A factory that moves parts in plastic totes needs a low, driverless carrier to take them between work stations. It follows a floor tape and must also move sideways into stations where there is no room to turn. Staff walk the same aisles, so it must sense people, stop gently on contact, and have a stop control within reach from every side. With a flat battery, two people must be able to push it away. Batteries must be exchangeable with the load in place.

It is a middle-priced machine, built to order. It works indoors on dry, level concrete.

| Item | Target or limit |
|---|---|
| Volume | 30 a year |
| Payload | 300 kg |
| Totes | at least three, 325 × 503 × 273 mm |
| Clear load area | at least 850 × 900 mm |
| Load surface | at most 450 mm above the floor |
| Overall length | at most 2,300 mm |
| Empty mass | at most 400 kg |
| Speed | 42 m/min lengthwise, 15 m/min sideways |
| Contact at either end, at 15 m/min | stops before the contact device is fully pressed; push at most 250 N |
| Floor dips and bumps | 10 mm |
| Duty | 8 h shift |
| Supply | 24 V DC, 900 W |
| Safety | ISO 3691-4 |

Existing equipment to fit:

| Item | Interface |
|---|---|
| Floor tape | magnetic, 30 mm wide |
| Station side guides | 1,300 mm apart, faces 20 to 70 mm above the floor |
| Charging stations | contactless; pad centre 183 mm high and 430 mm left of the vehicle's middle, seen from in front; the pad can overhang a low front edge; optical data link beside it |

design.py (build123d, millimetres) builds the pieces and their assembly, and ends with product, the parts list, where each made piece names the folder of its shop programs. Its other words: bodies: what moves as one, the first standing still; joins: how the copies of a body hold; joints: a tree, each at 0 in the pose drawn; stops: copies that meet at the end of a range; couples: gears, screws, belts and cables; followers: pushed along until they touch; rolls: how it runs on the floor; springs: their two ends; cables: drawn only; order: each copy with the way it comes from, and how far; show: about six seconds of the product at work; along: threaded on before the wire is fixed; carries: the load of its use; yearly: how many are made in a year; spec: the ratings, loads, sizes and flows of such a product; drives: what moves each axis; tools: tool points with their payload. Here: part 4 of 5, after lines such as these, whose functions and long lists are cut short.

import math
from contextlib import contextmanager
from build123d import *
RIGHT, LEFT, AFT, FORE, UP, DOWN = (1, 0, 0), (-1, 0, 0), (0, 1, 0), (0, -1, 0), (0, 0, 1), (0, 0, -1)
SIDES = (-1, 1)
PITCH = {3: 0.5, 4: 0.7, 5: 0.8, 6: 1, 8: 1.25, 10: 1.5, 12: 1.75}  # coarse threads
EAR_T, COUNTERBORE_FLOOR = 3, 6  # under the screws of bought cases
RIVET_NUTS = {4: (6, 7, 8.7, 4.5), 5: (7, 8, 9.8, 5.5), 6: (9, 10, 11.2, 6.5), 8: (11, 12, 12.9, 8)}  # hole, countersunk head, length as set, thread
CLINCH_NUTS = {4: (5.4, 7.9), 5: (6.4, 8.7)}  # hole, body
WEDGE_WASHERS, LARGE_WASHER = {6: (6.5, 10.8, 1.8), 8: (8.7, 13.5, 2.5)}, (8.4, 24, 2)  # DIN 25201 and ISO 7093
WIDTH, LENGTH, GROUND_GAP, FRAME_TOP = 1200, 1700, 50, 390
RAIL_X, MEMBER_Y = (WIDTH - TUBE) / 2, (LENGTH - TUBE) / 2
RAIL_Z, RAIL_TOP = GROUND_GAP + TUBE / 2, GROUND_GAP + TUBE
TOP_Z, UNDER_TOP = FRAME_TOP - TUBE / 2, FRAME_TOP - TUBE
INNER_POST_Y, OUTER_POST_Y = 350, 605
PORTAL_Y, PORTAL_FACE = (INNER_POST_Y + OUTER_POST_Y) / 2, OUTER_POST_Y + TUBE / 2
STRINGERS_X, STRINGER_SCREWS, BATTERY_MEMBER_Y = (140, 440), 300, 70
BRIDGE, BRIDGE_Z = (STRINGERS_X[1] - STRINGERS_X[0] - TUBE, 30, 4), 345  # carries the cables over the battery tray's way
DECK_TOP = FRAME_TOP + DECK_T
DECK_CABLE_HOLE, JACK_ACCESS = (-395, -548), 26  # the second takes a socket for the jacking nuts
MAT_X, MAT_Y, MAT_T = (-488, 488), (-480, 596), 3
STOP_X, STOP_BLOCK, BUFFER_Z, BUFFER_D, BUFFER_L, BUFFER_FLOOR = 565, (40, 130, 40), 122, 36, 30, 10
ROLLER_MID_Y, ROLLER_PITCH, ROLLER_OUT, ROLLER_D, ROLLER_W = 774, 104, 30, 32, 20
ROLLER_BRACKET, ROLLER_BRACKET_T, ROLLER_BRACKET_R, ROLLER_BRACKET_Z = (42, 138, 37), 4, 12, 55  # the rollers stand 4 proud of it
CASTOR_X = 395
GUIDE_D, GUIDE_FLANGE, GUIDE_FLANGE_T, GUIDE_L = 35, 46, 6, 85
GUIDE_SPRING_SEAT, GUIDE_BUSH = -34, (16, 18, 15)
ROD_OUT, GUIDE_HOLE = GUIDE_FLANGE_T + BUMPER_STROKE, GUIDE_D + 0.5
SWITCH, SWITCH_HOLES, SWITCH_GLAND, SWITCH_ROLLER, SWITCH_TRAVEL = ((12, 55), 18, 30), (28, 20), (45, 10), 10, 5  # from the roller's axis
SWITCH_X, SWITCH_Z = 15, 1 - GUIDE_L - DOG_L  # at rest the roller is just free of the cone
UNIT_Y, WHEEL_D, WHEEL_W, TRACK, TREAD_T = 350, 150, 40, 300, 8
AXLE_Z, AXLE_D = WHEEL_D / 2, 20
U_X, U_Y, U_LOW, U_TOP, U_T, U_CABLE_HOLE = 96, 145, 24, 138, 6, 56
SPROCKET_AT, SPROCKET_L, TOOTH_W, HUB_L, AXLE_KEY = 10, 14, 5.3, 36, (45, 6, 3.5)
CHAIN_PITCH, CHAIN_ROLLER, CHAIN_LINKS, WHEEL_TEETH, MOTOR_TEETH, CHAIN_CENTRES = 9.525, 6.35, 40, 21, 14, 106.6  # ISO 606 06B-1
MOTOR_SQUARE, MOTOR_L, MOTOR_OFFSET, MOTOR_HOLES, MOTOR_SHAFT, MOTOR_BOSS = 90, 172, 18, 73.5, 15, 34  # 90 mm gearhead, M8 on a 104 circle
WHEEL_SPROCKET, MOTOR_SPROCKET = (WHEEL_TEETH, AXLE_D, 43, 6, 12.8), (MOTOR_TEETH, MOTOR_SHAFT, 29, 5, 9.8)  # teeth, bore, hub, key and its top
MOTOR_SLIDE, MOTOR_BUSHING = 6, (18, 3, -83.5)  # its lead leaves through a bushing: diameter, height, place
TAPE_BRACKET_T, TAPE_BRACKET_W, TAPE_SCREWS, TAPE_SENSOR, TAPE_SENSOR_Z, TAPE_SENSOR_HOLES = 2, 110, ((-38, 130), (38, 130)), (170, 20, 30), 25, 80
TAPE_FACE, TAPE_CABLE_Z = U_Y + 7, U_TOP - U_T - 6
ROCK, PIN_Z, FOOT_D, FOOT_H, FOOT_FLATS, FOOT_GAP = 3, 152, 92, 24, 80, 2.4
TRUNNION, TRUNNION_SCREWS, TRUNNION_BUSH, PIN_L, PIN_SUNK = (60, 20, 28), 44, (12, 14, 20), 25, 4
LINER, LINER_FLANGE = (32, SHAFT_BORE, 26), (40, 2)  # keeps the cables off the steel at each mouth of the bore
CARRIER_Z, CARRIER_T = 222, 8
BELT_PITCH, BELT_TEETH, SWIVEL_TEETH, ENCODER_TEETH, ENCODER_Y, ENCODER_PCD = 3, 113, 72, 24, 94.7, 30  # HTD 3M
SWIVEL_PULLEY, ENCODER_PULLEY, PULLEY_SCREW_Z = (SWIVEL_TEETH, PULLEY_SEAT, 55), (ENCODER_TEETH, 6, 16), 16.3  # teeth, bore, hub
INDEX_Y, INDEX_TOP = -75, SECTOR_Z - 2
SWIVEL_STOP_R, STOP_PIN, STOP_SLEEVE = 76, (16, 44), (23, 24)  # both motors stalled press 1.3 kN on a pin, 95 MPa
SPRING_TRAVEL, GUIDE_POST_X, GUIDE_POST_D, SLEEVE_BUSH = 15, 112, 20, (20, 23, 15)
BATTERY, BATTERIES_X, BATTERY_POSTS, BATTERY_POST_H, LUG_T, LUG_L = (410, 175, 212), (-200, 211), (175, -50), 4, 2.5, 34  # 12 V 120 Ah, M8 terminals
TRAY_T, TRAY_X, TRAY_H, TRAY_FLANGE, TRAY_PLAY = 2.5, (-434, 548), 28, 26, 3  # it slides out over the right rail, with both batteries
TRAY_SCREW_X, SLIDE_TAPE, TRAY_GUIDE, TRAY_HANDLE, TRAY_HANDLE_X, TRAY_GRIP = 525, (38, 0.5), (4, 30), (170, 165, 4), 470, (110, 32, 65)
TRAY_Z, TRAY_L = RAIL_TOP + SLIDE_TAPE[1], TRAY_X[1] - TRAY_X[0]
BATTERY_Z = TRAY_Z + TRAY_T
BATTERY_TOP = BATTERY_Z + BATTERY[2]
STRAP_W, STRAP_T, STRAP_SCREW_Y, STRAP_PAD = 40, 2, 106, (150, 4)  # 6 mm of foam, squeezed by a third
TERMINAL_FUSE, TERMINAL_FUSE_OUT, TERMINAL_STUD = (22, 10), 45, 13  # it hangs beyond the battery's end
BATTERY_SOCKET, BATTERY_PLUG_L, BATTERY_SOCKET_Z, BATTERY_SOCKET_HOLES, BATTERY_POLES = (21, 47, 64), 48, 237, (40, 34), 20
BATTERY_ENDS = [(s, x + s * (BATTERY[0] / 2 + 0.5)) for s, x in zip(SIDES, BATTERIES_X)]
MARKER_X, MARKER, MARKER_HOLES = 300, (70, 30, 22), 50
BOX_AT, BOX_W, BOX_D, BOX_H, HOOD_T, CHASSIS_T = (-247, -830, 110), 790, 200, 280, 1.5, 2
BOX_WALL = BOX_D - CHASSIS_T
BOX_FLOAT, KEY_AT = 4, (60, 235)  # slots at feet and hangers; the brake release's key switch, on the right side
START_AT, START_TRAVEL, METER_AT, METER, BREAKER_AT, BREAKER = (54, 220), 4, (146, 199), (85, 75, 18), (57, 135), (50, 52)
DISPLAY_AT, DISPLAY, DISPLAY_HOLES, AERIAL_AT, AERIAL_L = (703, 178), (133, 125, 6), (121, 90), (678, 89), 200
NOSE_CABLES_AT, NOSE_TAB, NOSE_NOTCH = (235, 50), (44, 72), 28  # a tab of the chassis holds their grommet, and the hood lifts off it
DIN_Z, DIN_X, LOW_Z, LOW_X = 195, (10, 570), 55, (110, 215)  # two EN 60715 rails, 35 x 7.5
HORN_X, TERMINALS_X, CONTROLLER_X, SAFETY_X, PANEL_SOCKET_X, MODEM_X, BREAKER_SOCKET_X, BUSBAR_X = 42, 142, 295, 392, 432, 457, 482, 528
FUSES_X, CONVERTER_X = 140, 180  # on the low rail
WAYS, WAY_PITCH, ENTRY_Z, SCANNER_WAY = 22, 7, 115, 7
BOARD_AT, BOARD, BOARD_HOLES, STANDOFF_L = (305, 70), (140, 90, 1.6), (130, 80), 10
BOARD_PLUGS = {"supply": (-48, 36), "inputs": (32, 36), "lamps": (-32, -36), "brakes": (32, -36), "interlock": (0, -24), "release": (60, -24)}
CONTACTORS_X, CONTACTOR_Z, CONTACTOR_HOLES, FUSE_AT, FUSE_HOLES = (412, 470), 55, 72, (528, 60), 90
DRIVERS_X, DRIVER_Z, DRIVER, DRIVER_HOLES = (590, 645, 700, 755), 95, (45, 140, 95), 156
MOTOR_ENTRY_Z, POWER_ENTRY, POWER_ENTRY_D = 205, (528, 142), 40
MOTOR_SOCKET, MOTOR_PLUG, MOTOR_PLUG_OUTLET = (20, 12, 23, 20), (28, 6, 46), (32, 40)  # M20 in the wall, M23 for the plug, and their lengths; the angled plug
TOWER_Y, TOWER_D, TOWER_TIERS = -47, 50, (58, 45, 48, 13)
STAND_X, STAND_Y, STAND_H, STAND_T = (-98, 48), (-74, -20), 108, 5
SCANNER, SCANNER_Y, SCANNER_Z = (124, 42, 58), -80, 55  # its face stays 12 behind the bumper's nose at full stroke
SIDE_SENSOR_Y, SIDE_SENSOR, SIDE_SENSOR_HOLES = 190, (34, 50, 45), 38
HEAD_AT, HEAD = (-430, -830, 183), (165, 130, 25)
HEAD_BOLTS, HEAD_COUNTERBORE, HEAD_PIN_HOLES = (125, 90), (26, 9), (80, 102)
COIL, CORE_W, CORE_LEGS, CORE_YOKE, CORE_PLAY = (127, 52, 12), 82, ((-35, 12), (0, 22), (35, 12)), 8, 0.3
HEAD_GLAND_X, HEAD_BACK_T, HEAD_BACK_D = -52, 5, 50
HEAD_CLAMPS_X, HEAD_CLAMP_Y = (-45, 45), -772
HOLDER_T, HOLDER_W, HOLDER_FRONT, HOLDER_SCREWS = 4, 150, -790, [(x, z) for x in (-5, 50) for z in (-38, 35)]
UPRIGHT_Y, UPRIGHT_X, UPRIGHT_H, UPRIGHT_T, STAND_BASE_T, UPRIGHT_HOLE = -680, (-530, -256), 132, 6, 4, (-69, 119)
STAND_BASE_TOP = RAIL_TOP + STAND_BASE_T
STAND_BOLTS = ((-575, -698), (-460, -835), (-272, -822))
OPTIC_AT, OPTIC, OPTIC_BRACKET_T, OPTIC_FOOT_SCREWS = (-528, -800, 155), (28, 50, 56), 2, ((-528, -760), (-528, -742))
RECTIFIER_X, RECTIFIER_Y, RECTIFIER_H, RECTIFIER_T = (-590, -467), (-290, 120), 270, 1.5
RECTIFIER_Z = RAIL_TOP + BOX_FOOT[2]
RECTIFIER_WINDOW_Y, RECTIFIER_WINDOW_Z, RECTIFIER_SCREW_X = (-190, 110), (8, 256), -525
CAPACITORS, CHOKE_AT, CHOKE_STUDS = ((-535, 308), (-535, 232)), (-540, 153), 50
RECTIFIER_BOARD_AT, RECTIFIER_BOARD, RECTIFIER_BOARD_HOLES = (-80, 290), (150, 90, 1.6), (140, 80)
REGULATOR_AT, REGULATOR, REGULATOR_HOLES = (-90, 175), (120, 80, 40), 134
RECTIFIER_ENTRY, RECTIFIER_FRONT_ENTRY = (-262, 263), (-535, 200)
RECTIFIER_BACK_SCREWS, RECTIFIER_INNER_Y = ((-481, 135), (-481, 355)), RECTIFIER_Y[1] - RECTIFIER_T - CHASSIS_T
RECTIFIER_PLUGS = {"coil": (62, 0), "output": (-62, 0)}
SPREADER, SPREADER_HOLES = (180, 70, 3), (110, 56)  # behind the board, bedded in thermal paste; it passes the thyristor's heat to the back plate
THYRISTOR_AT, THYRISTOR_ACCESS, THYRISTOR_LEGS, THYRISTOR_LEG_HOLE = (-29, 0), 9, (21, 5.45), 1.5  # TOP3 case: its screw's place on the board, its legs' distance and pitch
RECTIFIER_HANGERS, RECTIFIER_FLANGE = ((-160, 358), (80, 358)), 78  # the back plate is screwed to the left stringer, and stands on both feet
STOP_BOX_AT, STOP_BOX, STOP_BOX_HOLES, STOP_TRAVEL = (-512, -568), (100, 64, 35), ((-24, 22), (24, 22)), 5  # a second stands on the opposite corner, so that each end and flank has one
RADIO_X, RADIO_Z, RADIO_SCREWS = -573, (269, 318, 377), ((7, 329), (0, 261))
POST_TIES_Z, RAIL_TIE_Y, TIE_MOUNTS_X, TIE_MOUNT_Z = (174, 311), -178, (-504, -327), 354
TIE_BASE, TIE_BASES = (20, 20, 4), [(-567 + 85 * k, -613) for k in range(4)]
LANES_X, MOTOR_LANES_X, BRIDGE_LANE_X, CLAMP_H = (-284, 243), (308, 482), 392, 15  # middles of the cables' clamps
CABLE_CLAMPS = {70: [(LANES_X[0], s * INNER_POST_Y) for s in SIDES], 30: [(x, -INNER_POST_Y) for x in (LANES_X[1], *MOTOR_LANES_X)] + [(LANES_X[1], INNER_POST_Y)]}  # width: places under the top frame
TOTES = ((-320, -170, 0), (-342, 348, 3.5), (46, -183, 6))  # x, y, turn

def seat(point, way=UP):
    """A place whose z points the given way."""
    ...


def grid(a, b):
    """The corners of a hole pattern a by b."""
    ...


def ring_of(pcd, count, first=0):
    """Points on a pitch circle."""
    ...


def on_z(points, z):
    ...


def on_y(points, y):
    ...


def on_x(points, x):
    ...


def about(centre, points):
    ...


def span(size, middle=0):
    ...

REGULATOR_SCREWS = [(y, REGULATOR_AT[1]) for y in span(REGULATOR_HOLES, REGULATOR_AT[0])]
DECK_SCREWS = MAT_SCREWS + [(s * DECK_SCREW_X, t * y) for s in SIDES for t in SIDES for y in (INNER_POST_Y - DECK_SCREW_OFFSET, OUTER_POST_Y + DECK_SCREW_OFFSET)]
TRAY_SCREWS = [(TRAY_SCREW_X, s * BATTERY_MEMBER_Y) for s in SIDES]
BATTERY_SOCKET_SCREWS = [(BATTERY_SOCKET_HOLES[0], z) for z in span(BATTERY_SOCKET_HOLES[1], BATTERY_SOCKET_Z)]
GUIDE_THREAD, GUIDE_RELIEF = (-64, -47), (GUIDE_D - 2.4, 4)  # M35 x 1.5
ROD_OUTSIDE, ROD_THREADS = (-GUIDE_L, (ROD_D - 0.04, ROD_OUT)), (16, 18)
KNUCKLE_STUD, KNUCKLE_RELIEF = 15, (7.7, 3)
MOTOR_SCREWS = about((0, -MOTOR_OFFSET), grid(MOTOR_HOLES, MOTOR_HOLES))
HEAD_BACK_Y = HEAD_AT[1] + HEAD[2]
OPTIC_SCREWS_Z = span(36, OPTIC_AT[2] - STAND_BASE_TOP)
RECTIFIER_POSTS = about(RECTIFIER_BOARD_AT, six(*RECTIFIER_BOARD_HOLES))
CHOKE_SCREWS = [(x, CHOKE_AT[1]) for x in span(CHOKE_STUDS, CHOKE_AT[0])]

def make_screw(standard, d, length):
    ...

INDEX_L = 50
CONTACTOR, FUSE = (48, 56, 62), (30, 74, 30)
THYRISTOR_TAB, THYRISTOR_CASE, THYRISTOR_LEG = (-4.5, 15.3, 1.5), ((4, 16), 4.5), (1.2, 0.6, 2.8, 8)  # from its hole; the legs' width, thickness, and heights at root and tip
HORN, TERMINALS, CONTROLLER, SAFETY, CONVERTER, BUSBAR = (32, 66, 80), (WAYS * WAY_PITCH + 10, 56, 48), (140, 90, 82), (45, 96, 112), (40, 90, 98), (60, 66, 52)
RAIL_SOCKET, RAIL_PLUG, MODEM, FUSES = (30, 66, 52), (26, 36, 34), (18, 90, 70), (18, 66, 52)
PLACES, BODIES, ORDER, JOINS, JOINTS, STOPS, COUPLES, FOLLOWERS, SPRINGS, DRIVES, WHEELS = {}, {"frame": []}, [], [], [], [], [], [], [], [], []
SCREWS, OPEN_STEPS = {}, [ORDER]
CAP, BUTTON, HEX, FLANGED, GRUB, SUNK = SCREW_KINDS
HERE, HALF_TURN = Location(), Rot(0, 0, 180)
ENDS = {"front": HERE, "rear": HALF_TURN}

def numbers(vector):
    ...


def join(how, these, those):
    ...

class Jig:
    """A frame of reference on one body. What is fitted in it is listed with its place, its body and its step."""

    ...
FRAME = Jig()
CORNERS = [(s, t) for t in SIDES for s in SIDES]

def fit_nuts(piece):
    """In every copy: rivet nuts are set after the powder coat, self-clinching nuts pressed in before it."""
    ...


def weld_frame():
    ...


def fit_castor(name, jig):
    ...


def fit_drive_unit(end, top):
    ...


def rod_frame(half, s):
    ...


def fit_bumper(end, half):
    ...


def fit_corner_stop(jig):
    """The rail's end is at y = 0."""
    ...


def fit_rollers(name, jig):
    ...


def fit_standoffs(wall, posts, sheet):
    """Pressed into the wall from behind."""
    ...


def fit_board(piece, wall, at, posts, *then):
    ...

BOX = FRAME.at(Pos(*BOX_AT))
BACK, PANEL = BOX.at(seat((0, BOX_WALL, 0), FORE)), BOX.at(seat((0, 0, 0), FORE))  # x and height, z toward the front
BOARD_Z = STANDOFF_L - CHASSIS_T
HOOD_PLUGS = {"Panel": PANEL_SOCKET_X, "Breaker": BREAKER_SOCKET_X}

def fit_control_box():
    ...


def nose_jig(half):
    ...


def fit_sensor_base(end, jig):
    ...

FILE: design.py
def fit_charging_head():
    x, y, z = HEAD_AT
    face, back = FRAME.at(seat(HEAD_AT, FORE)), FRAME.at(Pos(x, HEAD_BACK_Y, z))
    with FRAME.group("charging stand", UP, 320):
        base = FRAME.fit("Stand base", [(x, y, RAIL_TOP)])
        upright = FRAME.fit("Stand upright", [(x, UPRIGHT_Y, STAND_BASE_TOP)], UP, 30)
        join("weld", upright, base)
        for piece, at, way, normal in (("Side gusset", UPRIGHT_X[0], LEFT, AFT), ("Front gusset", UPRIGHT_X[1], FORE, LEFT)):
            join("weld", FRAME.fit(piece, [Location(Plane((at, UPRIGHT_Y, STAND_BASE_TOP), x_dir=way, z_dir=normal))], UP, 150), base + upright)
        with FRAME.group("charging head", FORE, 200):
            body = face.fit("Head body")
            join("glue", face.fit("Ferrite core", way=DOWN, travel=40), body)
            join("glue", face.fit("Pick-up coil", way=UP, travel=30), body)
            back.fit("Head back", way=AFT, travel=30)
            face.screws(CAP, 8, 35, on_z(grid(*HEAD_BOLTS), -HEAD_COUNTERBORE[1]), UP)
            back.fit_along("Lock nut M8", on_y(grid(*HEAD_BOLTS), HEAD_BACK_T), AFT, 60)
            back.fit_along("Head gland", [(HEAD_GLAND_X, HEAD_BACK_T, 0)], AFT, 70)
            FRAME.fit("Head holder", [(x, UPRIGHT_Y, z)], AFT, 90)
            for s in SIDES:
                clamps = [(x + u, HEAD_CLAMP_Y) for u in HEAD_CLAMPS_X]
                FRAME.screws(FLANGED, 8, 20, on_z(clamps, z + s * (HEAD[1] / 2 + HOLDER_T)), (0, 0, s))
                FRAME.fit_along("Lock nut M8", on_z(clamps, z + s * (HEAD[1] / 2 - HEAD_BACK_T)), (0, 0, -s), 14)
        FRAME.screws(CAP, 6, 20, on_y(about((x, z), HOLDER_SCREWS), UPRIGHT_Y + UPRIGHT_T), AFT)
        FRAME.fit_along("Lock nut M6", on_y(about((x, z), HOLDER_SCREWS), UPRIGHT_Y - HOLDER_T), FORE, 14)
        optic_back = OPTIC_AT[1] + OPTIC[1] / 2
        with FRAME.group("optical link", UP, 160):
            FRAME.fit("Optic bracket", [(OPTIC_AT[0], optic_back, STAND_BASE_TOP)])
            FRAME.fit("Optical link", [OPTIC_AT], FORE, 30)
            FRAME.screws(CAP, 3, 8, [(OPTIC_AT[0], optic_back + OPTIC_BRACKET_T, STAND_BASE_TOP + h) for h in OPTIC_SCREWS_Z], AFT)
        FRAME.screws(CAP, 4, 6, on_z(OPTIC_FOOT_SCREWS, STAND_BASE_TOP + OPTIC_BRACKET_T), UP)
    FRAME.screws(CAP, 6, 16, on_z(STAND_BOLTS, STAND_BASE_TOP), UP)


RECTIFIER_WALL = FRAME.at(Location(Plane((RECTIFIER_X[1], 0, 0), x_dir=AFT, z_dir=LEFT)) * Rot(0, 0, 180))  # x toward the front, y up, z toward the open face

def fit_rectifier():
    feet, inner = [(RECTIFIER_SCREW_X, s * BATTERY_MEMBER_Y) for s in SIDES], RECTIFIER_INNER_Y
    on_wall = lambda points: [(-y, z) for y, z in points]
    FRAME.fit("Box foot", on_z(feet, RAIL_TOP), UP, 300)
    with FRAME.group("rectifier", LEFT, 200):
        back = FRAME.fit("Rectifier back")
        fit_nuts("Rectifier back")
        fit_standoffs(RECTIFIER_WALL, on_wall(RECTIFIER_POSTS), back)
        sink = RECTIFIER_WALL.at(Pos(*on_wall([RECTIFIER_BOARD_AT])[0], 0))
        sink.fit("Heat spreader", way=UP, travel=150)
        sink.screws(BUTTON, 4, 8, on_z(grid(*SPREADER_HOLES), SPREADER[2]), UP)
        thyristor = sink.fit("Thyristor", [(*THYRISTOR_AT, SPREADER[2])], UP, 150)
        sink.screws(CAP, 4, 10, on_z([THYRISTOR_AT], SPREADER[2] + THYRISTOR_TAB[2]), UP)
        join("solder", thyristor, fit_board("Rectifier board", RECTIFIER_WALL, *on_wall([RECTIFIER_BOARD_AT]), on_wall(RECTIFIER_POSTS)))
        RECTIFIER_WALL.fit("Charge regulator", [Location((*on_wall([REGULATOR_AT])[0], 0), (0, 0, 90))], UP, 150)
        RECTIFIER_WALL.screws(CAP, 4, 8, on_z(on_wall(REGULATOR_SCREWS), EAR_T), UP)
        box = FRAME.fit("Rectifier box", [(RECTIFIER_X[0], 0, RECTIFIER_Z)], LEFT, 130)
        for y, way in zip(RECTIFIER_Y, (FORE, AFT)):
            FRAME.screws(BUTTON, 4, 6, on_y(RECTIFIER_BACK_SCREWS, y), way)
        join("snap", FRAME.fit_along("Grommet 30", on_y([RECTIFIER_FRONT_ENTRY], RECTIFIER_Y[0]), FORE, 20), box)
        join("snap", FRAME.fit_along("Grommet 10", on_x([RECTIFIER_ENTRY], RECTIFIER_X[0]), LEFT, 20), box)
    FRAME.screws(CAP, 5, 25, on_z(feet, RECTIFIER_Z + RECTIFIER_T + CHASSIS_T), UP, (0, 0, 20), (-150, 0, 0))
    FRAME.screws(CAP, 5, 14, on_x(RECTIFIER_HANGERS, RECTIFIER_X[1]), LEFT)
    FRAME.fit("Choke", [seat(p, FORE) for p in on_y([CHOKE_AT], inner)], path=[(0, -25, 0), (0, 0, 10), (-150, 0, 0)])
    FRAME.fit_along("Nut M5", on_y(CHOKE_SCREWS, RECTIFIER_Y[1]), AFT, 20)
    FRAME.fit("Tuning capacitor", [seat(p, FORE) for p in on_y(CAPACITORS, inner)], path=[(0, -25, 0), (-150, 0, 0)])
    FRAME.fit_along("Nut M8", on_y(CAPACITORS, RECTIFIER_Y[1]), AFT, 20)


LUGS = [(x + s * BATTERY_POSTS[0], BATTERY_POSTS[1]) for x in BATTERIES_X for s in SIDES]  # minus, link, link, plus
LUG_Z = BATTERY_TOP + BATTERY_POST_H
FUSED_LUG = (LUGS[3][0] + TERMINAL_FUSE_OUT, LUGS[3][1], LUG_Z - TERMINAL_FUSE[1])
CONNECTOR = FRAME.at(seat((TRAY_HANDLE_X + TRAY_HANDLE[2] + BATTERY_SOCKET[0] / 2, 0, BATTERY_SOCKET_Z), FORE))


def fit_batteries(bearers):
    """The tray is loaded and wired on the bench, and slid in from the right."""
    for s, bearer in zip(SIDES, bearers):
        join("glue", FRAME.fit("Slide tape", [(sum(TRAY_X) / 2, s * BATTERY_MEMBER_Y, RAIL_TOP)], UP, 30), [bearer])
    with FRAME.group("battery tray", RIGHT, WIDTH):
        tray = FRAME.fit("Battery tray", [(0, 0, TRAY_Z)])
        fit_nuts("Battery tray")
        join("weld", FRAME.fit("Battery stop", [Location((x, 0, BATTERY_Z), (0, 0, 90 - s * 90)) for s, x in BATTERY_ENDS], UP, 50), tray)
        join("weld", FRAME.fit_along("Tray handle", [(TRAY_HANDLE_X, 0, BATTERY_Z)], RIGHT, 100), tray)
        FRAME.fit("Battery", [(x, 0, BATTERY_Z) for x in BATTERIES_X], UP, 200)
        for k, x in enumerate(BATTERIES_X, 1):
            with FRAME.group(f"strap {k}", UP, 200):
                strap = FRAME.fit("Battery strap", [(x, 0, TRAY_Z + TRAY_H)])
                join("glue", FRAME.fit("Strap pad", [(x, 0, BATTERY_TOP)], DOWN, 200), strap)
            FRAME.screws(CAP, 5, 8, [(x, s * STRAP_SCREW_Y, TRAY_Z + TRAY_H + STRAP_T) for s in SIDES], UP)
        FRAME.fit("Battery lug", [Location(p, (0, 0, 90)) for p in on_z(LUGS[:3], LUG_Z)], UP, 30)
        with FRAME.group("terminal fuse", UP, 40):
            FRAME.fit("Terminal fuse", [seat((*LUGS[3], LUG_Z + LUG_T), DOWN)])
            FRAME.fit("Battery lug", [Location(Plane(FUSED_LUG, x_dir=AFT, z_dir=DOWN))], DOWN, 20)
            FRAME.fit_along("Lock nut M8", [(*FUSED_LUG[:2], FUSED_LUG[2] - LUG_T)], DOWN, 20)
        FRAME.locked_screws(HEX, 8, 16, on_z(LUGS, LUG_Z + LUG_T), UP)
        CONNECTOR.fit("Battery socket", way=RIGHT, travel=30)
        FRAME.screws(CAP, 4, 25, on_x(BATTERY_SOCKET_SCREWS, TRAY_HANDLE_X + TRAY_HANDLE[2] + BATTERY_SOCKET[0]), RIGHT)
    FRAME.screws(FLANGED, 8, 16, on_z(TRAY_SCREWS, BATTERY_Z), UP)
    CONNECTOR.fit("Battery plug", way=UP, travel=30)


def fit_small_sensors(rail, post, cross, bridges):
    for half in ENDS.values():
        side = FRAME.at(half * Location((-RAIL_X, SIDE_SENSOR_Y, RAIL_TOP), (0, 0, 90)))
        side.fit("Side sensor", way=UP, travel=300)
        side.screws(CAP, 4, 55, [(x, 0, SIDE_SENSOR[2]) for x in span(SIDE_SENSOR_HOLES)], UP)
    under = [(MARKER_X, s * BATTERY_MEMBER_Y) for s in SIDES]
    FRAME.fit("Marker sensor", on_z(under, GROUND_GAP - MARKER[2]), DOWN, 40)
    FRAME.screws(CAP, 4, 35, [(u, y, GROUND_GAP - MARKER[2]) for x, y in under for u in span(MARKER_HOLES, x)], DOWN)
    radio = FRAME.at(Pos(RADIO_X, -PORTAL_FACE, 0))
    radio.fit("Radio receiver", way=FORE, travel=260)
    radio.screws(CAP, 4, 16, on_y(RADIO_SCREWS, -COUNTERBORE_FLOOR), FORE)
    join("tie", FRAME.fit("Post tie", [(-RAIL_X, -INNER_POST_Y, z) for z in POST_TIES_Z], in_place="tied"), post)
    join("tie", FRAME.fit("Rail tie", [Location(Plane((-RAIL_X, RAIL_TIE_Y, RAIL_Z), x_dir=RIGHT, z_dir=FORE))], in_place="tied"), [rail])
    join("glue", FRAME.fit_along("Tie mount", [(x, -PORTAL_FACE, TIE_MOUNT_Z) for x in TIE_MOUNTS_X], FORE, 260), cross[-OUTER_POST_Y])
    for width, places in CABLE_CLAMPS.items():
        for x, y in places:
            join("glue", FRAME.fit(f"Cable clamp {width}", [(x, y, UNDER_TOP)], DOWN, 10), cross[y])
    for width, x, bridge in ((70, LANES_X[0], bridges[0]), (30, BRIDGE_LANE_X, bridges[1]), (30, LANES_X[1], bridges[1])):
        join("glue", FRAME.fit(f"Cable clamp {width}", [seat((x, 0, BRIDGE_Z + BRIDGE[2]), DOWN)], UP, 50), [bridge])


def fit_deck():
    with FRAME.group("deck", UP, 30):
        deck = FRAME.fit("Deck", [(0, 0, FRAME_TOP)])
        fit_nuts("Deck")
    FRAME.screws(BUTTON, 5, 12, on_z(DECK_SCREWS, DECK_TOP), UP)
    mat = FRAME.fit("Deck mat", [(0, 0, DECK_TOP)], UP, 30)
    join("glue", mat + FRAME.fit("Tie base", on_z(TIE_BASES, DECK_TOP), UP, 30), deck)
    for name, half in (("stop button", HERE), ("rear stop button", HALF_TURN)):
        join("snap", FRAME.at(half).fit("Deck grommet", [(*DECK_CABLE_HOLE, DECK_TOP)], UP, 20), deck)
        box = FRAME.at(half * Pos(*STOP_BOX_AT, DECK_TOP))
        lid = box.at(Pos(0, 0, STOP_BOX[2]))
        head = lid.joint(name, "slide", axis=DOWN, range=[0, STOP_TRAVEL])
        box.step(box.add("Stop box") + lid.add("Stop collar") + head.add("Stop button"), UP, 30)
        box.screws(CAP, 4, 10, on_z(STOP_BOX_HOLES, COUNTERBORE_FLOOR), UP)
    join("rests", FRAME.fit("Tote", [Location((x, y, DECK_TOP + MAT_T), (0, 0, turn)) for x, y, turn in TOTES], UP, 150), mat)


def corner_name(s, t):
    return f"{'front' if t < 0 else 'rear'} {'left' if s < 0 else 'right'}"


BEARERS, TIED_TO = weld_frame()
for s, t in CORNERS:
    fit_castor(corner_name(s, t), FRAME.at(Pos(s * CASTOR_X, t * PORTAL_Y, 0)))
UNITS = {end: fit_drive_unit(end, FRAME.at(half * Pos(0, -UNIT_Y, 0))) for end, half in ENDS.items()}
for end, half in ENDS.items():
    fit_bumper(end, half)
fit_batteries(BEARERS)
fit_rectifier()
fit_charging_head()
fit_control_box()
for end, half in ENDS.items():
    fit_sensor_base(end, nose_jig(half))
for s, t in CORNERS:
    fit_corner_stop(FRAME.at(Location((s * STOP_X, t * LENGTH / 2, 0), (0, 0, 180 if t > 0 else 0))))
    fit_rollers(corner_name(s, t), FRAME.at(Location((s * WIDTH / 2, t * ROLLER_MID_Y, ROLLER_BRACKET_Z), (0, 0, 180 if s > 0 else 0))))
fit_small_sensors(*TIED_TO)
fit_deck()


# ---------------------------------------------------------------- harness

CABLES, BEND = [], 3.25  # bend radius, in diameters
SIGNAL, CONTROL_LEAD = 4.5, 6  # four cores of 0.25 mm2, a coaxial lead, or one wire of 4 mm2; two cores of 1 mm2, or up to twelve of 0.14
CHARGE_LEAD, POWER_LEAD, MOTOR_LEAD, HEAD_LEAD = 7, 9, 12, 12  # 10 mm2; 16 mm2; three cores of 2.5 mm2 and seven of 0.25, screened, for torsion; litz pair
BLACK, RED, GREY, PALE = "black rubber", "#c8283c plastic", "#5c6064 plastic", "#d4d6d4 plastic"
STRIP_Z, LANE_Z, LANE_X, LANE_Y = BOX_AT[2] + ENTRY_Z, UNDER_TOP - 5, LANES_X[0] - 4 * WAY_PITCH, -540  # the signal cables lie side by side, clamped under the top frame
MOTOR_LANE_Z, MOTOR_LANE_PITCH, LOOP_Y, MOTOR_CREST, TAPE_CREST, OVER_BRIDGE, SWITCH_LEAD_Y = UNDER_TOP - CLAMP_H / 2, 14, 177, 308, 298, 125, 635


def on(jig, *points):
    return [(jig.body, Vector(jig.point(p))) for p in points]


def cable(d, finish, corners, slack=False):
    """Straight runs from corner to corner, with round bends; a slack cable bends as widely as it can."""
    through = []
    for k, (body, p) in enumerate(corners):
        before = (p - corners[k - 1][1] if k else corners[1][1] - p).normalized()
        after = (corners[k + 1][1] - p).normalized() if k + 1 < len(corners) else before
        reach = BEND * d * math.tan(math.radians(before.get_angle(after)) / 2)
        if slack and reach > 1 and k > 1:
            reach = max(reach, min(60, *[(p - corners[n][1]).length / 2 for n in (k - 1, k + 1)]))
        for q, way in ((p - before * reach, before), (p + after * reach, after)) if reach > 1 else ((p, after),):
            if not through or (q - Vector(through[-1][1])).length > 1:
                through.append([body, numbers(q), numbers(way)])
    CABLES.append({"d": d, "finish": finish, "through": through})


def wire(d, finish, a, b, out, wall=BACK):
    """From terminal to terminal, across at a height over the wall."""
    cable(d, finish, on(wall, a, (*a[:2], out), (*b[:2], out), b))


def terminal(x, size, ways, k, row, z=DIN_Z):
    """A screw terminal of a device on the rail, in its upper or lower row."""
    return x + (k - (ways - 1) / 2) * WAY_PITCH, z + row * (size[1] / 2 - 6), size[2] - 14


def stud(at, size, row, shift=0):
    """A terminal of a device that is screwed to the wall."""
    return at[0] + shift, at[1] + row * (size[1] / 2 - 16), size[2] + 8


def from_way(k, y):
    """From the terminal row through the entry strip, back to y; and that way's x. The rear obstacle sensor's lead passes on to the safety relay."""
    u, relay = terminal(TERMINALS_X, TERMINALS, WAYS, k, -1)[0], terminal(SAFETY_X, SAFETY, 6, 0, -1)
    start = [relay, (*relay[:2], 122), (u, ENTRY_Z, 122)] if k == SCANNER_WAY else [(u, DIN_Z - TERMINALS[1] / 2, 20), (u, ENTRY_Z, 20)]
    return on(BACK, *start) + on(FRAME, (BOX_AT[0] + u, y, STRIP_Z)), BOX_AT[0] + u


def over_bridge(x, z):
    """From a height under the top frame, over a cable bridge; the lane is at x."""
    high = BRIDGE_Z + BRIDGE[2] + UNDER_TOP - z
    return on(FRAME, (x, -OVER_BRIDGE - 60, z), (x, -OVER_BRIDGE, high), (x, OVER_BRIDGE, high))


def from_lane(n, y):
    """Up into a lane on the left, and along it to y; and that lane's x."""
    (start, x), turn, lane = from_way(4 + n, LANE_Y + n * WAY_PITCH), LANE_Y + n * WAY_PITCH, LANE_X + n * WAY_PITCH
    bridge = over_bridge(lane, LANE_Z) + on(FRAME, (lane, OVER_BRIDGE + 40, LANE_Z)) if y > 0 else []
    return start + on(FRAME, (x, turn, LANE_Z), (lane, turn, LANE_Z)) + bridge + on(FRAME, (lane, y, LANE_Z)), lane


def down_the_shaft(end, x, y, high, low, *rest):
    """The cables lie loose in the swivel shaft's liners. From the last clamp each has 700 or more to twist in, which is 150 degrees a metre."""
    carrier, swivel, rocker = UNITS[end]
    return on(carrier, (x, y, high)) + on(swivel, (x, y, PIN_Z)) + on(rocker, (x, y, low), *rest)


def to_motor(end, s):
    """s: the side of the axles on which that motor lies."""
    x, y = s * (U_X - U_T + MOTOR_BUSHING[2]), CHAIN_CENTRES - MOTOR_OFFSET - MOTOR_SQUARE / 2 - MOTOR_BUSHING[1]
    return on(FRAME.at(ENDS[end]), (x, -LOOP_Y - s * MOTOR_LANE_PITCH / 2 * (1 if end == "front" else -1), MOTOR_CREST)) + down_the_shaft(end, x, 0, MOTOR_CREST, AXLE_Z, (x, s * y, AXLE_Z))


def to_tape_sensor(end, s):
    """The lead to the inner sensor goes round the motors' cables."""
    y, z = s * (TAPE_FACE + TAPE_SENSOR[1] - 6), TAPE_CABLE_Z
    way = [(40, -10, z), (40, 40, z), (0, 100, z)] if s > 0 else [(0, -100, z)]
    return down_the_shaft(end, 4 * s, -10, TAPE_CREST + 3 * s, z, *way, (0, y, z), (0, y, TAPE_SENSOR_Z + TAPE_SENSOR[2] + 10))


def to_switch(half, s, y):
    """Level, from y into the switch's gland; and the gland's x."""
    gland = Jig(rod_frame(half, s)).point((SWITCH_X + SWITCH_GLAND[0], 0, SWITCH_Z - SWITCH[2] / 2 - SWITCH_GLAND[1]))
    return on(FRAME, (gland[0], y, RAIL_Z), gland), gland[0]


def lay_motor_cables():
    """Each motor's own lead ends in a plug at the back of the control box, so that a drive unit comes out with its leads."""
    for u, end, s, low in zip(DRIVERS_X, ("front", "front", "rear", "rear"), SIDES * 2, (229, 215, 229, 229)):
        cable(MOTOR_LEAD, BLACK, on(BACK, (u, DRIVER_Z + DRIVER[1] / 2, 55), (u, MOTOR_ENTRY_Z, 55), (u, MOTOR_ENTRY_Z, MOTOR_SOCKET[1] - CHASSIS_T)))
        x, y, z = BACK.point((u, MOTOR_ENTRY_Z - MOTOR_PLUG_OUTLET[1], -CHASSIS_T - MOTOR_PLUG_OUTLET[0]))
        shift = s * MOTOR_LANE_PITCH / 2
        lane = MOTOR_LANES_X[end == "rear"] + shift
        way = on(FRAME, (x, y, z), (x, y, low), (lane, -560 if low < 229 else -520, low), (lane, -480, low), (lane, -400, MOTOR_LANE_Z), (lane, -310 + shift / 2, MOTOR_LANE_Z))
        if end == "front":
            way += on(FRAME, (lane, shift - LOOP_Y, MOTOR_CREST))
        else:
            lane = BRIDGE_LANE_X + shift
            way += on(FRAME, (lane, -230 + shift / 2, MOTOR_LANE_Z)) + over_bridge(lane, MOTOR_LANE_Z) + on(FRAME, (lane, LOOP_Y + shift, 345), (220, LOOP_Y + shift, MOTOR_CREST))
        cable(MOTOR_LEAD, BLACK, way + to_motor(end, -s))


def lay_signal_cables():
    hole_x, hole_y = DECK_CABLE_HOLE
    start, x = from_way(0, -612)  # optical link
    ox, oy, oz = OPTIC_AT[0], OPTIC_AT[1] + 10, OPTIC_AT[2] + OPTIC[2] / 2 + 8
    cable(SIGNAL, GREY, start + on(FRAME, (x, -612, 60), (-345, -626, 60), (-345, -722, 60), (-345, -722, 108), (ox, -722, 108), (ox, -722, oz + 16), (ox, oy, oz + 16), (ox, oy, oz)))
    y = -PORTAL_FACE - 7  # radio receiver
    cable(SIGNAL, BLACK, from_way(1, -600)[0] + on(FRAME, (-305, -600, STRIP_Z), (-305, y, 290), (-305, y, TIE_MOUNT_Z), (-531, y, TIE_MOUNT_Z), (-531, y, 295), (RADIO_X + 25, y, 295)))
    gland = (STOP_BOX_AT[0] + STOP_BOX[0] / 2 + 20, STOP_BOX_AT[1], DECK_TOP + STOP_BOX[2] - 13)  # stop button
    cable(SIGNAL, PALE, from_way(2, -572)[0] + on(FRAME, (-290, -572, STRIP_Z), (-290, -572, 366), (hole_x + 3, hole_y, 366), (hole_x + 3, hole_y, 404), (-378, -540, 440),
                                                  (-412, -536, 470), (-452, -532, 446), (-412, -530, 412), (-410, *gland[1:]), gland), slack=True)
    x, (y, z) = RECTIFIER_X[0], RECTIFIER_ENTRY  # charge regulator
    cable(SIGNAL, GREY, from_way(3, -560)[0] + on(FRAME, (-297, -560, STRIP_Z), (-297, -560, 358), (hole_x - 3, hole_y, 358), (hole_x - 3, hole_y, 412), (-420, -612, 400), (-506, -614, 426),
                                                  (-582, -612, 400), (-582, -530, 410), (-590, -400, 399), (-612, -335, 394), (-612, -210, 330), (-616, -222, 268), (-616, y, z),
                                                  (x + 28, y, z), (x + 28, -46, 195), (x + 72, -46, 195)), slack=True)
    side_z, on_rail = RAIL_TOP + SIDE_SENSOR[2] + 14, RAIL_TOP + 4
    start, x = from_lane(0, -270)  # left side sensor, along the rail
    cable(SIGNAL, PALE, start + on(FRAME, (x, -270, on_rail), (-596, -270, on_rail), (-596, 255, on_rail), (-RAIL_X, 255, side_z + 18), (-RAIL_X, SIDE_SENSOR_Y, side_z + 18), (-RAIL_X, SIDE_SENSOR_Y, side_z)))
    for n, s in ((1, 1), (2, -1)):  # rear bumper
        start, x = from_lane(n, SWITCH_LEAD_Y)
        cable(SIGNAL, GREY, start + on(FRAME, (x, SWITCH_LEAD_Y, RAIL_Z)) + to_switch(HALF_TURN, s, SWITCH_LEAD_Y)[0])
    plug = nose_jig(HALF_TURN).point((-40, SCANNER_Y + SCANNER[1] / 2 + 10, SCANNER_Z + 8))  # rear obstacle sensor
    cable(CONTROL_LEAD, PALE, from_lane(SCANNER_WAY - 4, 595)[0] + on(FRAME, (plug[0], 595, LANE_Z), (plug[0], 595, plug[2]), plug))
    index_z, encoder_y, encoder_z = INDEX_TOP - INDEX_L, ENCODER_Y + 26, CARRIER_Z - 25
    to_index = lambda end: on(UNITS[end][0], (0, INDEX_Y, index_z - 18), (0, INDEX_Y, index_z))
    start, x = from_lane(4, UNIT_Y - INDEX_Y)
    cable(SIGNAL, GREY, start + on(FRAME, (x, UNIT_Y - INDEX_Y, index_z - 18)) + to_index("rear"))
    for n, end, t in ((5, "rear", 1), (8, "front", -1)):  # encoders
        y = t * (UNIT_Y - encoder_y - 30)
        start, x = from_lane(n, y)
        cable(SIGNAL, GREY, start + on(FRAME, (x, y, encoder_z)) + on(UNITS[end][0], (0, encoder_y + 30, encoder_z), (0, encoder_y, encoder_z)))
    for n, s, y in ((6, 1, 570), (7, -1, 560)):  # rear tape sensors
        start, x = from_lane(n, y)
        cable(SIGNAL, GREY, start + on(FRAME, (x, y, TAPE_CREST + 3 * s), (-70 + 5 * s, y, TAPE_CREST + 3 * s)) + to_tape_sensor("rear", s))
    for k, s, y in ((13, -1, -590), (15, 1, -600)):  # front bumper
        start, x = from_way(k, y)
        cable(SIGNAL, GREY, start + on(FRAME, (x, y, RAIL_Z), (x, -SWITCH_LEAD_Y, RAIL_Z)) + to_switch(HERE, s, -SWITCH_LEAD_Y)[0])
    start, x = from_way(14, -550)
    cable(SIGNAL, GREY, start + on(FRAME, (x, -550, index_z - 18), (0, -550, index_z - 18)) + to_index("front"))
    for k, s, y in ((16, 1, -572), (17, -1, -565)):  # front tape sensors
        start, x = from_way(k, y)
        cable(SIGNAL, GREY, start + on(FRAME, (x, y, TAPE_CREST + 3 * s), (130 + 5 * s, y, TAPE_CREST + 3 * s)) + to_tape_sensor("front", s))
    z, plug = GROUND_GAP - MARKER[2] / 2, MARKER_X + MARKER[0] / 2 + 14
    markers = lambda lane, y, x, to: [(lane, y, LANE_Z), (lane, y, z), (x, y, z), (x, to, z), (plug, to, z)]
    right, middle, left, through = (LANES_X[1] + (1.5 - k) * WAY_PITCH for k in range(4))
    to_rear_stop = [(through, -hole_y, LANE_Z), (through, -hole_y, 366), (-hole_x, -hole_y, 366), (-hole_x, -hole_y, gland[2]), (20 - hole_x, -gland[1], gland[2]), (-gland[0], -gland[1], gland[2])]
    for k, lane, y, rest in ((18, right, -544, [(right, -300, LANE_Z), (right, -300, side_z + 18), (RAIL_X, -SIDE_SENSOR_Y, side_z + 18), (RAIL_X, -SIDE_SENSOR_Y, side_z)]),
                             (19, middle, -537, markers(middle, -290, 390, BATTERY_MEMBER_Y)), (20, left, -530, markers(left, -280, 375, -BATTERY_MEMBER_Y))):
        start, x = from_way(k, y)
        cable(SIGNAL, GREY, start + on(FRAME, (x, y, LANE_Z), (lane, y, LANE_Z), *rest))
    start, x = from_way(21, -523)  # rear stop button
    cable(SIGNAL, PALE, start + on(FRAME, (x, -523, LANE_Z), (through, -523, LANE_Z)) + over_bridge(through, LANE_Z) + on(FRAME, (through, OVER_BRIDGE + 40, LANE_Z), *to_rear_stop))


def lay_power_cables():
    y, z = BATTERY_POSTS[1] + LUG_L, LUG_Z + 2 * LUG_T
    minus, link_a, link_b = (x for x, _ in LUGS[:3])
    entry = lambda du, dv: (POWER_ENTRY[0] + du, POWER_ENTRY[1] + dv)
    bus = lambda k, row: terminal(BUSBAR_X, BUSBAR, 8, k, row)

    def into_box(at, y, z, out, end):
        x = BOX_AT[0] + at[0]
        return on(FRAME, (x, y, z), (x, y, BOX_AT[2] + at[1])) + on(BACK, (*at, out), (*end[:2], out), end)

    cable(POWER_LEAD, BLACK, on(FRAME, (link_a, y, z), (link_a, y + 31, z), (link_b, y + 31, z), (link_b, y, z)))
    x, fused = CONNECTOR.point((0, 0, 0))[0], (FUSED_LUG[0], y, FUSED_LUG[2] - 2 * LUG_T)
    for finish, s, way, at, end in ((RED, -1, [fused, (fused[0], 145, fused[2])], entry(5.5, -2), stud(FUSE_AT, FUSE, 1, 5)),
                                    (BLACK, 1, [(minus, y, z), (minus, 45, z + 2), (x, 45, z + 2), (x, 125, z + 2)], entry(-5.5, -2), bus(7, 1))):
        pole, turn, across = BATTERY_SOCKET_Z + s * BATTERY_POLES / 2, -250 + 6 * s, BOX_AT[0] + at[0]
        cable(POWER_LEAD, finish, on(FRAME, *way, (x, way[-1][1], pole), (x, BATTERY_SOCKET[2], pole)))
        cable(POWER_LEAD, finish, on(FRAME, (x, -BATTERY_PLUG_L, pole), (x, turn, pole), (across, turn, BOX_AT[2] + at[1])) + on(BACK, (*at, 78), (*end[:2], 78), end))
    out = RECTIFIER_X[1] - REGULATOR[2] - 8
    output_y, (entry_x, entry_z) = REGULATOR_AT[0] - REGULATOR[0] / 2 + 16, RECTIFIER_FRONT_ENTRY
    cable(CHARGE_LEAD, RED, on(FRAME, (out, output_y, 190), (-600, -150, 200), (-606, -200, 145), (-606, -307, 125), (-525, -307, 112), (-510, -365, 125), (-540, -395, 322), (-312, -395, 322), (-312, -596, 322))
          + into_box(entry(5, 8), -596, 322, 112, stud(FUSE_AT, FUSE, -1, 5)))
    cable(CHARGE_LEAD, BLACK, on(FRAME, (out, output_y, 165), (entry_x - 7, output_y, 165), (entry_x - 6, -250, entry_z), (entry_x - 6, -425, entry_z), (entry_x - 6, -386, 312), (-320, -386, 312), (-320, -604, 322))
          + into_box(entry(-5, 8), -604, 322, 66, bus(1, 1)))
    on_board = lambda plug, dv=0: (-RECTIFIER_BOARD_AT[0] + RECTIFIER_PLUGS[plug][0], RECTIFIER_BOARD_AT[1] + dv, BOARD_Z + RECTIFIER_BOARD[2])
    x, coil = HEAD_AT[0] + HEAD_GLAND_X, RECTIFIER_WALL.point(on_board("coil"))
    cable(HEAD_LEAD, GREY, on(FRAME, (x, HEAD_AT[1] + COIL[2], HEAD_AT[2]), (x, -630, HEAD_AT[2]), (entry_x + 4, -540, entry_z), (entry_x + 4, -232, entry_z), (entry_x + 4, *coil[1:]), coil))
    inner = RECTIFIER_INNER_Y
    for (x, z), dv in zip(CAPACITORS, (12, -12)):  # both tuning capacitors lie across the coil
        for du, finish in ((-9, RED), (9, BLACK)):
            plug = RECTIFIER_WALL.point(on_board("coil", dv + du / 3))
            cable(SIGNAL, finish, on(FRAME, (x + du, inner - 68, z), (x + du - 12, inner - 105, z), (x + du - 12, *plug[1:]), plug))
    feed = (-REGULATOR_AT[0] - REGULATOR[0] / 2 + 16, REGULATOR_AT[1], REGULATOR[2] + 8)
    wire(SIGNAL, BLACK, on_board("output", -6), (feed[0], feed[1] + 8, feed[2]), 66, RECTIFIER_WALL)
    for dx, end in ((-10, on_board("output", 6)), (10, (feed[0], feed[1] - 20, feed[2]))):  # through the choke
        plug = RECTIFIER_WALL.point(end)
        cable(SIGNAL, RED, on(FRAME, (CHOKE_AT[0] + dx, inner - 56, CHOKE_AT[1]), (CHOKE_AT[0] + dx, inner - 90, CHOKE_AT[1]), (CHOKE_AT[0] - 15, *plug[1:]), plug))


def lay_box_wires():
    hood = lambda at, depth: (*at, BOX_WALL - depth)
    plug = lambda name, du=0: (BOARD_AT[0] + BOARD_PLUGS[name][0] + du, BOARD_AT[1] + BOARD_PLUGS[name][1], BOARD_Z + BOARD[2])
    on_rail = lambda x, size, ways, z=DIN_Z: lambda k, side: terminal(x, size, ways, k, side, z)
    horn, row, controller, safety = on_rail(HORN_X, HORN, 2), on_rail(TERMINALS_X, TERMINALS, WAYS), on_rail(CONTROLLER_X, CONTROLLER, 18), on_rail(SAFETY_X, SAFETY, 6)
    panel, modem, main, bus = on_rail(PANEL_SOCKET_X, RAIL_SOCKET, 4), on_rail(MODEM_X, MODEM, 2), on_rail(BREAKER_SOCKET_X, RAIL_SOCKET, 4), on_rail(BUSBAR_X, BUSBAR, 8)
    fuses, converter = on_rail(FUSES_X, FUSES, 2, LOW_Z), on_rail(CONVERTER_X, CONVERTER, 5, LOW_Z)
    pulled = lambda name, du, dv: (HOOD_PLUGS[name] + du, DIN_Z + dv, RAIL_SOCKET[2] + RAIL_PLUG[2])
    first, second = ((lambda side, du, x=x: stud((x, CONTACTOR_Z), CONTACTOR, side, du)) for x in CONTACTORS_X)
    drivers = [lambda side, du, x=x: stud((x, DRIVER_Z), DRIVER, side, du) for x in DRIVERS_X]
    traction = [(RED, stud(FUSE_AT, FUSE, 1, -5), main(3, -1), 68), (RED, main(0, -1), first(-1, 6), 120), (RED, first(1, -6), second(1, 6), 130),
                (RED, second(-1, -8), bus(0, -1), 148), (RED, first(-1, -6), fuses(0, -1), 178)]
    control = [(RED, converter(4, 1), controller(0, -1), 104), (RED, converter(4, -1), plug("supply"), 106), (RED, converter(3, 1), row(19, 1), 104),
               (RED, converter(2, -1), safety(1, -1), 152), (RED, converter(3, -1), panel(0, -1), 148), (RED, safety(2, -1), plug("interlock"), 118), (RED, panel(2, -1), plug("release"), 66),
               (GREY, safety(0, 1), row(16, 1), 146), (GREY, safety(1, 1), row(5, 1), 152), (GREY, controller(0, 1), row(13, 1), 88), (GREY, controller(2, 1), row(9, 1), 94),
               (GREY, controller(6, -1), plug("inputs"), 88), (GREY, controller(10, 1), panel(1, 1), 140), (GREY, controller(16, 1), safety(4, 1), 118),
               (GREY, hood(START_AT, 40), pulled("Panel", -6, 12), 134), (GREY, hood(DISPLAY_AT, 32), pulled("Panel", 6, 12), 118)]
    signal = [(RED, fuses(0, 1), converter(0, -1), 104), (BLACK, bus(6, 1), converter(0, 1), 182),
              (RED, fuses(1, 1), panel(1, -1), 154), (RED, fuses(1, -1), controller(2, -1), 110),
              (BLACK, safety(4, -1), first(1, 12), 112), (BLACK, safety(5, -1), second(1, -12), 112), (GREY, safety(5, 1), panel(3, 1), 112),
              (GREY, panel(3, -1), plug("lamps", 5), 100), (GREY, horn(0, -1), plug("lamps", 15), 128), (GREY, modem(0, 1), controller(13, 1), 134),
              (GREY, hood((METER_AT[0] - 12, METER_AT[1]), 36), pulled("Panel", -6, -6), 116), (BLACK, hood(AERIAL_AT, 12), modem(1, -1), 98)]
    for d, wires in ((POWER_LEAD, traction), (CONTROL_LEAD, control), (SIGNAL, signal)):
        for finish, a, b, out in wires:
            wire(d, finish, a, b, out)
    for k, driver in enumerate(drivers):
        wire(CHARGE_LEAD, GREY, bus(k + 2, 1), driver(1, 0), 150 - 8 * k)
        wire(SIGNAL, PALE, controller(14 + k, -1), driver(-1, -12), 142 - 4 * k)
        wire(SIGNAL, BLACK, plug("brakes", 15 - 10 * k), driver(-1, 12), 155 + 5 * k)  # the brakes' cores go on in the motor cables
        wire(SIGNAL, GREY, safety(2 + k // 2, 1), driver(1, 12), 169 - 5 * k)  # speed pulses
    for s in SIDES:
        pole, end = pulled("Breaker", 0, 8 * s), hood((BREAKER_AT[0] + BREAKER[0] / 2, BREAKER_AT[1] - 15 + 20 * s), 28)
        cable(POWER_LEAD, RED, on(BACK, pole, (*pole[:2], end[2]), (300, *end[1:]), end))
    key, pin = hood((BOX_W - 40, KEY_AT[1]), KEY_AT[0]), pulled("Panel", 6, -6)
    cable(CONTROL_LEAD, GREY, on(BACK, key, (*pin[:2], key[2]), pin))
    nose, (u, v) = nose_jig(HERE), NOSE_CABLES_AT
    for d, start, out, du, rest in ((CONTROL_LEAD, safety(3, -1), 150, -3, [(-40, -20, SCANNER_Z + 8), (-40, SCANNER_Y + SCANNER[1] / 2 + 10, SCANNER_Z + 8)]),
                                    (SIGNAL, plug("lamps", -10), 75, 3.5, [(0, TOWER_Y, 62), (0, TOWER_Y, STAND_H)])):
        cable(d, PALE, on(BACK, start, (*start[:2], out), (u + du, v, out + 20), (u + du, v, BOX_WALL + 18)) + on(nose, *rest))


lay_motor_cables()
lay_signal_cables()
lay_power_cables()
lay_box_wires()


# ---------------------------------------------------------------- product

def made(piece, material, finish, **words):
    return piece, {"folder": piece.lower().replace(" ", "_").replace("-", "_"), "material": material, "finish": finish, **words}


def bought(piece, name, material, finish, grams, *threads, **words):
    return piece, {"bought": name, "material": material, "finish": finish, "grams": grams, **({"threads": list(threads)} if threads else {}), **words}


def thread(male, d, start, way, length, pitch=None):
    return {"male": male, "d": d, "pitch": pitch or PITCH[d], "from": list(start), "to": numbers(Vector(start) + Vector(way) * length)}


def tapped(d, points, way, length):
    return [thread(False, d, p, way, length) for p in points]


def fastener(piece, standard, d, length):
    if standard == FLANGED:
        return bought(piece, f"hex flange bolt M{d} x {length}, serrated, class 8.8, zinc plated, DIN 6921", "steel", "zinc steel", 16, thread(True, d, (0, 0, 0), DOWN, length))
    return piece, {"bought": f"{standard} M{d}x{length}", "finish": "zinc steel"}


def copies(piece, shape=None):
    shape = shape or make_screw(*SCREWS[piece])
    return [place * shape for place in PLACES[piece]]


STEEL, SHEET, C45, FREE_CUTTING, ALUMINIUM = "mild steel S235", "steel DC01", "steel C45", "free-cutting steel 11SMnPb30", "aluminium 6061-T6"
PAINT, DARK_PAINT, CREAM, ZINC, BLACKENED = "#aab4cc paint", "#4c5054 paint", "#c9c3b2 paint", "zinc steel", "blackened steel"
CASTOR = "plate castor, swivelling, plate 140 x 110, polyurethane wheel 160 x 40, 195 high, for 350 kg"
GEAR_MOTOR = "brushless DC gear motor 24 V 200 W, 3000 rpm, 90 mm frame, 20:1 gearhead, Hall sensors, spring-applied brake 24 V 7 W, 0.64 N m, closing in 25 ms"

DRIVE_WHEEL = "drive wheel 150 x 40, polyurethane 92 Shore A cast on an aluminium centre, bore 20 H7, keyway 6, for 250 kg"
TRACK_ROLLER = "stud track roller 32 x 20, stud M12, sealed needle bearing"
SAFETY_SWITCH = "safety limit switch, roller plunger, two NC contacts with positive opening (IEC 60947-5-1), IP67, 24 V 2 A"
BATTERY_CONNECTOR = "battery connector, socket and plug, two poles 120 A, keyed, latching"
HOOD_CONNECTORS = {"Panel": "connector for DIN rail, socket and plug, 24 poles 6 A, keyed, latching", "Breaker": "connector for DIN rail, socket and plug, two poles 80 A, keyed, latching"}
ENCODER, TOWER = "absolute multi-turn rotary encoder, 38 mm, 6 mm shaft, 12 bit, RS-485, 24 V", "signal tower 50 mm, LED, amber and red, 24 V 3 W"
START, VOLTMETER, AERIAL = "lit push button 22 mm, amber mushroom lens, 24 V 0.5 W", "panel voltmeter 85 x 75, 0 to 30 V", "whip aerial 429 MHz with bulkhead socket M12"
STOP = "emergency stop station, 50 mm mushroom, two NC contacts 24 V 2 A"

PIECES = dict([
    *[made(piece, STEEL, PAINT) for piece in (
        "Side rail", "Front member", "Rear member", "Battery member", "Rail plug", "Post", "Corner post", "Cross rail", "Front cross rail", "Top rail", "Stringer",
        "Left stringer", "Short stringer", "Cable bridge", "Lifting pad", "Castor pad", "Unit pad", "Tray guide", "Battery tray", "Tray handle", "Corner plate", "Stop block",
        "Roller bracket", "Box foot", "Sensor base", "Tower stand", "Head back", "Head holder", "Stand base", "Stand upright", "Side gusset", "Front gusset")],
    *[made(piece, STEEL, DARK_PAINT) for piece in ("Pedestal flange", "Pedestal column", "Pedestal foot", "U-frame", "Guard end", "Carrier", "Stop pin", "Top plate")],
    *[made(piece, STEEL, ZINC) for piece in ("Switch bracket", "End washer", "Trunnion block", "Sector")],
    *[made(piece, SHEET, ZINC) for piece in ("Battery strap", "Chain guard", "Sensor cradle", "Optic bracket")],
    *[made(piece, SHEET, PAINT) for piece in ("Deck", "Hood", "Hatch", "Chassis", "Battery stop")],
    made("Rectifier box", SHEET, CREAM),
    made("Rectifier back", SHEET, DARK_PAINT),
    *[made(piece, ALUMINIUM, "aluminium") for piece in ("Axle housing", "Guide sleeve", "Swivel block")],
    made("Heat spreader", "aluminium 5052-H32", "aluminium"),
    made("Tape bracket", "stainless steel 304", "stainless steel"),
    made("Bumper bar", "aluminium 6063-T6", "aluminium"),
    made("Bumper nose", "rubber EPDM", "#2c2c30 rubber"),
    made("Deck mat", "rubber NBR", "black rubber"),
    made("Switch dog", FREE_CUTTING, ZINC),
    made("Head body", "phenolic laminate", "#7d9878 plastic"),
    *[made(piece, FREE_CUTTING, BLACKENED) for piece in ("Axle spacer", "Bearing spacer")],
    made("Bumper guide", FREE_CUTTING, BLACKENED, threads=[thread(True, GUIDE_D, (0, 0, GUIDE_THREAD[0]), UP, GUIDE_THREAD[1] - GUIDE_THREAD[0], 1.5)]),
    made("Knuckle", FREE_CUTTING, BLACKENED, threads=[thread(True, 10, (0, 0, -KNUCKLE_STUD), UP, KNUCKLE_STUD - KNUCKLE_RELIEF[1])]),
    made("Bumper rod", C45, BLACKENED, threads=[thread(False, 10, (0, 0, ROD_OUT), DOWN, ROD_THREADS[1]), thread(False, 8, (0, 0, -GUIDE_L), UP, ROD_THREADS[0])]),
    *[made(piece, C45, BLACKENED) for piece in ("Axle", "Swivel shaft", "Guide post")],
    made("Bumper spring", "spring steel", "#8fae4a paint"),
    made("Suspension spring", "spring steel", "black paint"),
    made("Interface board", "FR4", "green"),
    made("Rectifier board", "FR4", "green"),
    *[fastener(piece, *size) for piece, size in SCREWS.items()],
    *[(piece, {"bought": name}) for piece, name in (
        ("Nut M5", "ISO4032 M5"), ("Nut M8", "ISO4032 M8"), ("Nut M10", "ISO4032 M10"), ("Nut M12", "ISO4032 M12"), ("Thin nut M12x1", "ISO4035 M12x1"),
        *[(f"Lock nut M{d}", f"ISO10511 M{d}") for d in (4, 5, 6, 8, 10)], *[(f"Clinch nut M{d}", f"CLINCH M{d}") for d in CLINCH_NUTS],
        ("Stand-off", f"STANDOFF M3x{STANDOFF_L}"), ("Bearing 6204 outer ring", "BEARING 6204"), ("Bearing 6204 inner ring", "BEARING 6204"))],
    *[bought(f"Rivet nut M{d}", f"blind rivet nut M{d}, knurled, small countersunk head, sheet 1-3.5, steel", "steel", ZINC, grams, thread(False, d, (0, 0, -length), UP, threaded))
      for (d, (_, _, length, threaded)), grams in zip(RIVET_NUTS.items(), (1, 1.3, 2.8, 4.3))],
    *[bought(f"Wedge washer M{d}", "wedge-locking washer pair M{}, DIN 25201, {} x {} x {}".format(d, *size), "steel", ZINC, round(d * d / 45, 1)) for d, size in WEDGE_WASHERS.items()],
    bought("Large washer M8", "large washer ISO7093 M8, 24 x 2", "steel", ZINC, 6.2),
    bought("Bearing 6010 outer ring", "ball bearing 6010-2RS, 50 x 80 x 16", "bearing steel", "steel", 180),
    bought("Bearing 6010 inner ring", "ball bearing 6010-2RS, 50 x 80 x 16", "bearing steel", "steel", 80),
    bought("Lock nut", "bearing lock nut KM7, M35 x 1.5, DIN 981, self-locking", "steel", ZINC, 65, thread(False, 35, (0, 0, 0), UP, 8, 1.5)),
    bought("Swivel nut", "bearing lock nut KM10, M50 x 1.5, DIN 981, self-locking", "steel", ZINC, 140, thread(False, 50, (0, 0, 0), UP, 11, 1.5)),
    bought("Cable liner", "flanged polymer bush {} x {} x {}".format(*LINER), "POM", "#d8d4c4 plastic", 8.5),
    bought("Wheel hub", DRIVE_WHEEL, "aluminium", "aluminium", 1000),
    bought("Wheel tread", DRIVE_WHEEL, "polyurethane", "#b8642c plastic", 170),
    bought("Bore circlip 47", "bore circlip DIN 472 47 x 1.75, groove 49.5 x 1.85", "spring steel", BLACKENED, 6.5),
    bought("Bore circlip 80", "bore circlip DIN 472 80 x 2.5, groove 83.5 x 2.65", "spring steel", BLACKENED, 22),
    bought("Shaft circlip 45", "shaft circlip DIN 471 45 x 1.75, groove 42.5 x 1.85", "spring steel", BLACKENED, 7.5),
    *[bought(piece, "wrapped composite bush {} x {} x {}".format(*size), "mild steel strip with sintered bronze and PTFE lining", "tin-plated steel", grams)
      for piece, size, grams in (("Bumper bush", GUIDE_BUSH, 6), ("Trunnion bush", TRUNNION_BUSH, 6), ("Sleeve bush", SLEEVE_BUSH, 11))],
    bought("Axle key", "parallel key DIN6885 A 6 x 6 x 45, steel C45", C45, "steel", 12),
    bought("Trunnion pin", "shoulder screw 12 x 25, M10, ISO 7379, 12.9", "steel", BLACKENED, 45, thread(True, 10, (0, 0, -3), DOWN, 13)),
    bought("Wheel sprocket", "sprocket 06B-1, 21 teeth, bore 20, keyway 6", C45, BLACKENED, 185),
    bought("Motor sprocket", "sprocket 06B-1, 14 teeth, bore 15, keyway 5, set screw M4", C45, BLACKENED, 75, thread(False, 4, (MOTOR_SPROCKET[2] / 2, 0, (SPROCKET_L - TOOTH_W) / 2), LEFT, 4.7)),
    bought("Chain", f"roller chain 06B-1, simplex, {CHAIN_LINKS} pitches", "steel", "grey steel", 156),
    *[bought(piece, f"timing pulley round-tooth 3 mm, {teeth} teeth, for 9 wide, bore {bore}", "aluminium", "aluminium", grams, thread(False, 4, (hub / 2, 0, PULLEY_SCREW_Z), LEFT, (hub - bore) / 2))
      for piece, (teeth, bore, hub), grams in (("Swivel pulley", SWIVEL_PULLEY, 85), ("Encoder pulley", ENCODER_PULLEY, 15))],
    bought("Encoder belt", f"timing belt round-tooth 3 mm, 9 wide, endless, {BELT_TEETH * BELT_PITCH} long, {BELT_TEETH} teeth", "rubber", "black rubber", 7, flexible=True),
    bought("Stop sleeve", f"braided rubber hose {STOP_PIN[0]} x {STOP_SLEEVE[0]}, cut {STOP_SLEEVE[1]} long", "rubber", "black rubber", 7),
    bought("Corner buffer", "polyurethane stop buffer 36 x 30, counterbored for M8, steel insert", "polyurethane", "#c4b8a4 plastic", 36),
    bought("Castor plate", CASTOR, ZINC, ZINC, 723),
    bought("Castor fork", CASTOR, ZINC, ZINC, 912),
    bought("Castor wheel", CASTOR, "polyurethane", "grey", 635),
    bought("Roller stud", TRACK_ROLLER, "bearing steel", "chrome", 50, thread(True, 12, (0, 0, 20), DOWN, 17)),
    bought("Guide roller", TRACK_ROLLER, "bearing steel", "chrome", 95),
    bought("Nut cap", "protective cap for nuts M12, polyethylene", "HDPE", "black plastic", 6),
    bought("Gear motor", GEAR_MOTOR, "aluminium", "#3c4044 paint", 4500, *tapped(8, on_z(MOTOR_SCREWS, 0), DOWN, 16)),
    bought("Gear motor shaft", GEAR_MOTOR, "steel", "steel", 100),
    bought("Encoder", ENCODER, "aluminium", "black paint", 95, *tapped(3, on_z(ring_of(ENCODER_PCD, 3, 90), 0), DOWN, 8)),
    bought("Encoder shaft", ENCODER, "stainless steel", "steel", 11),
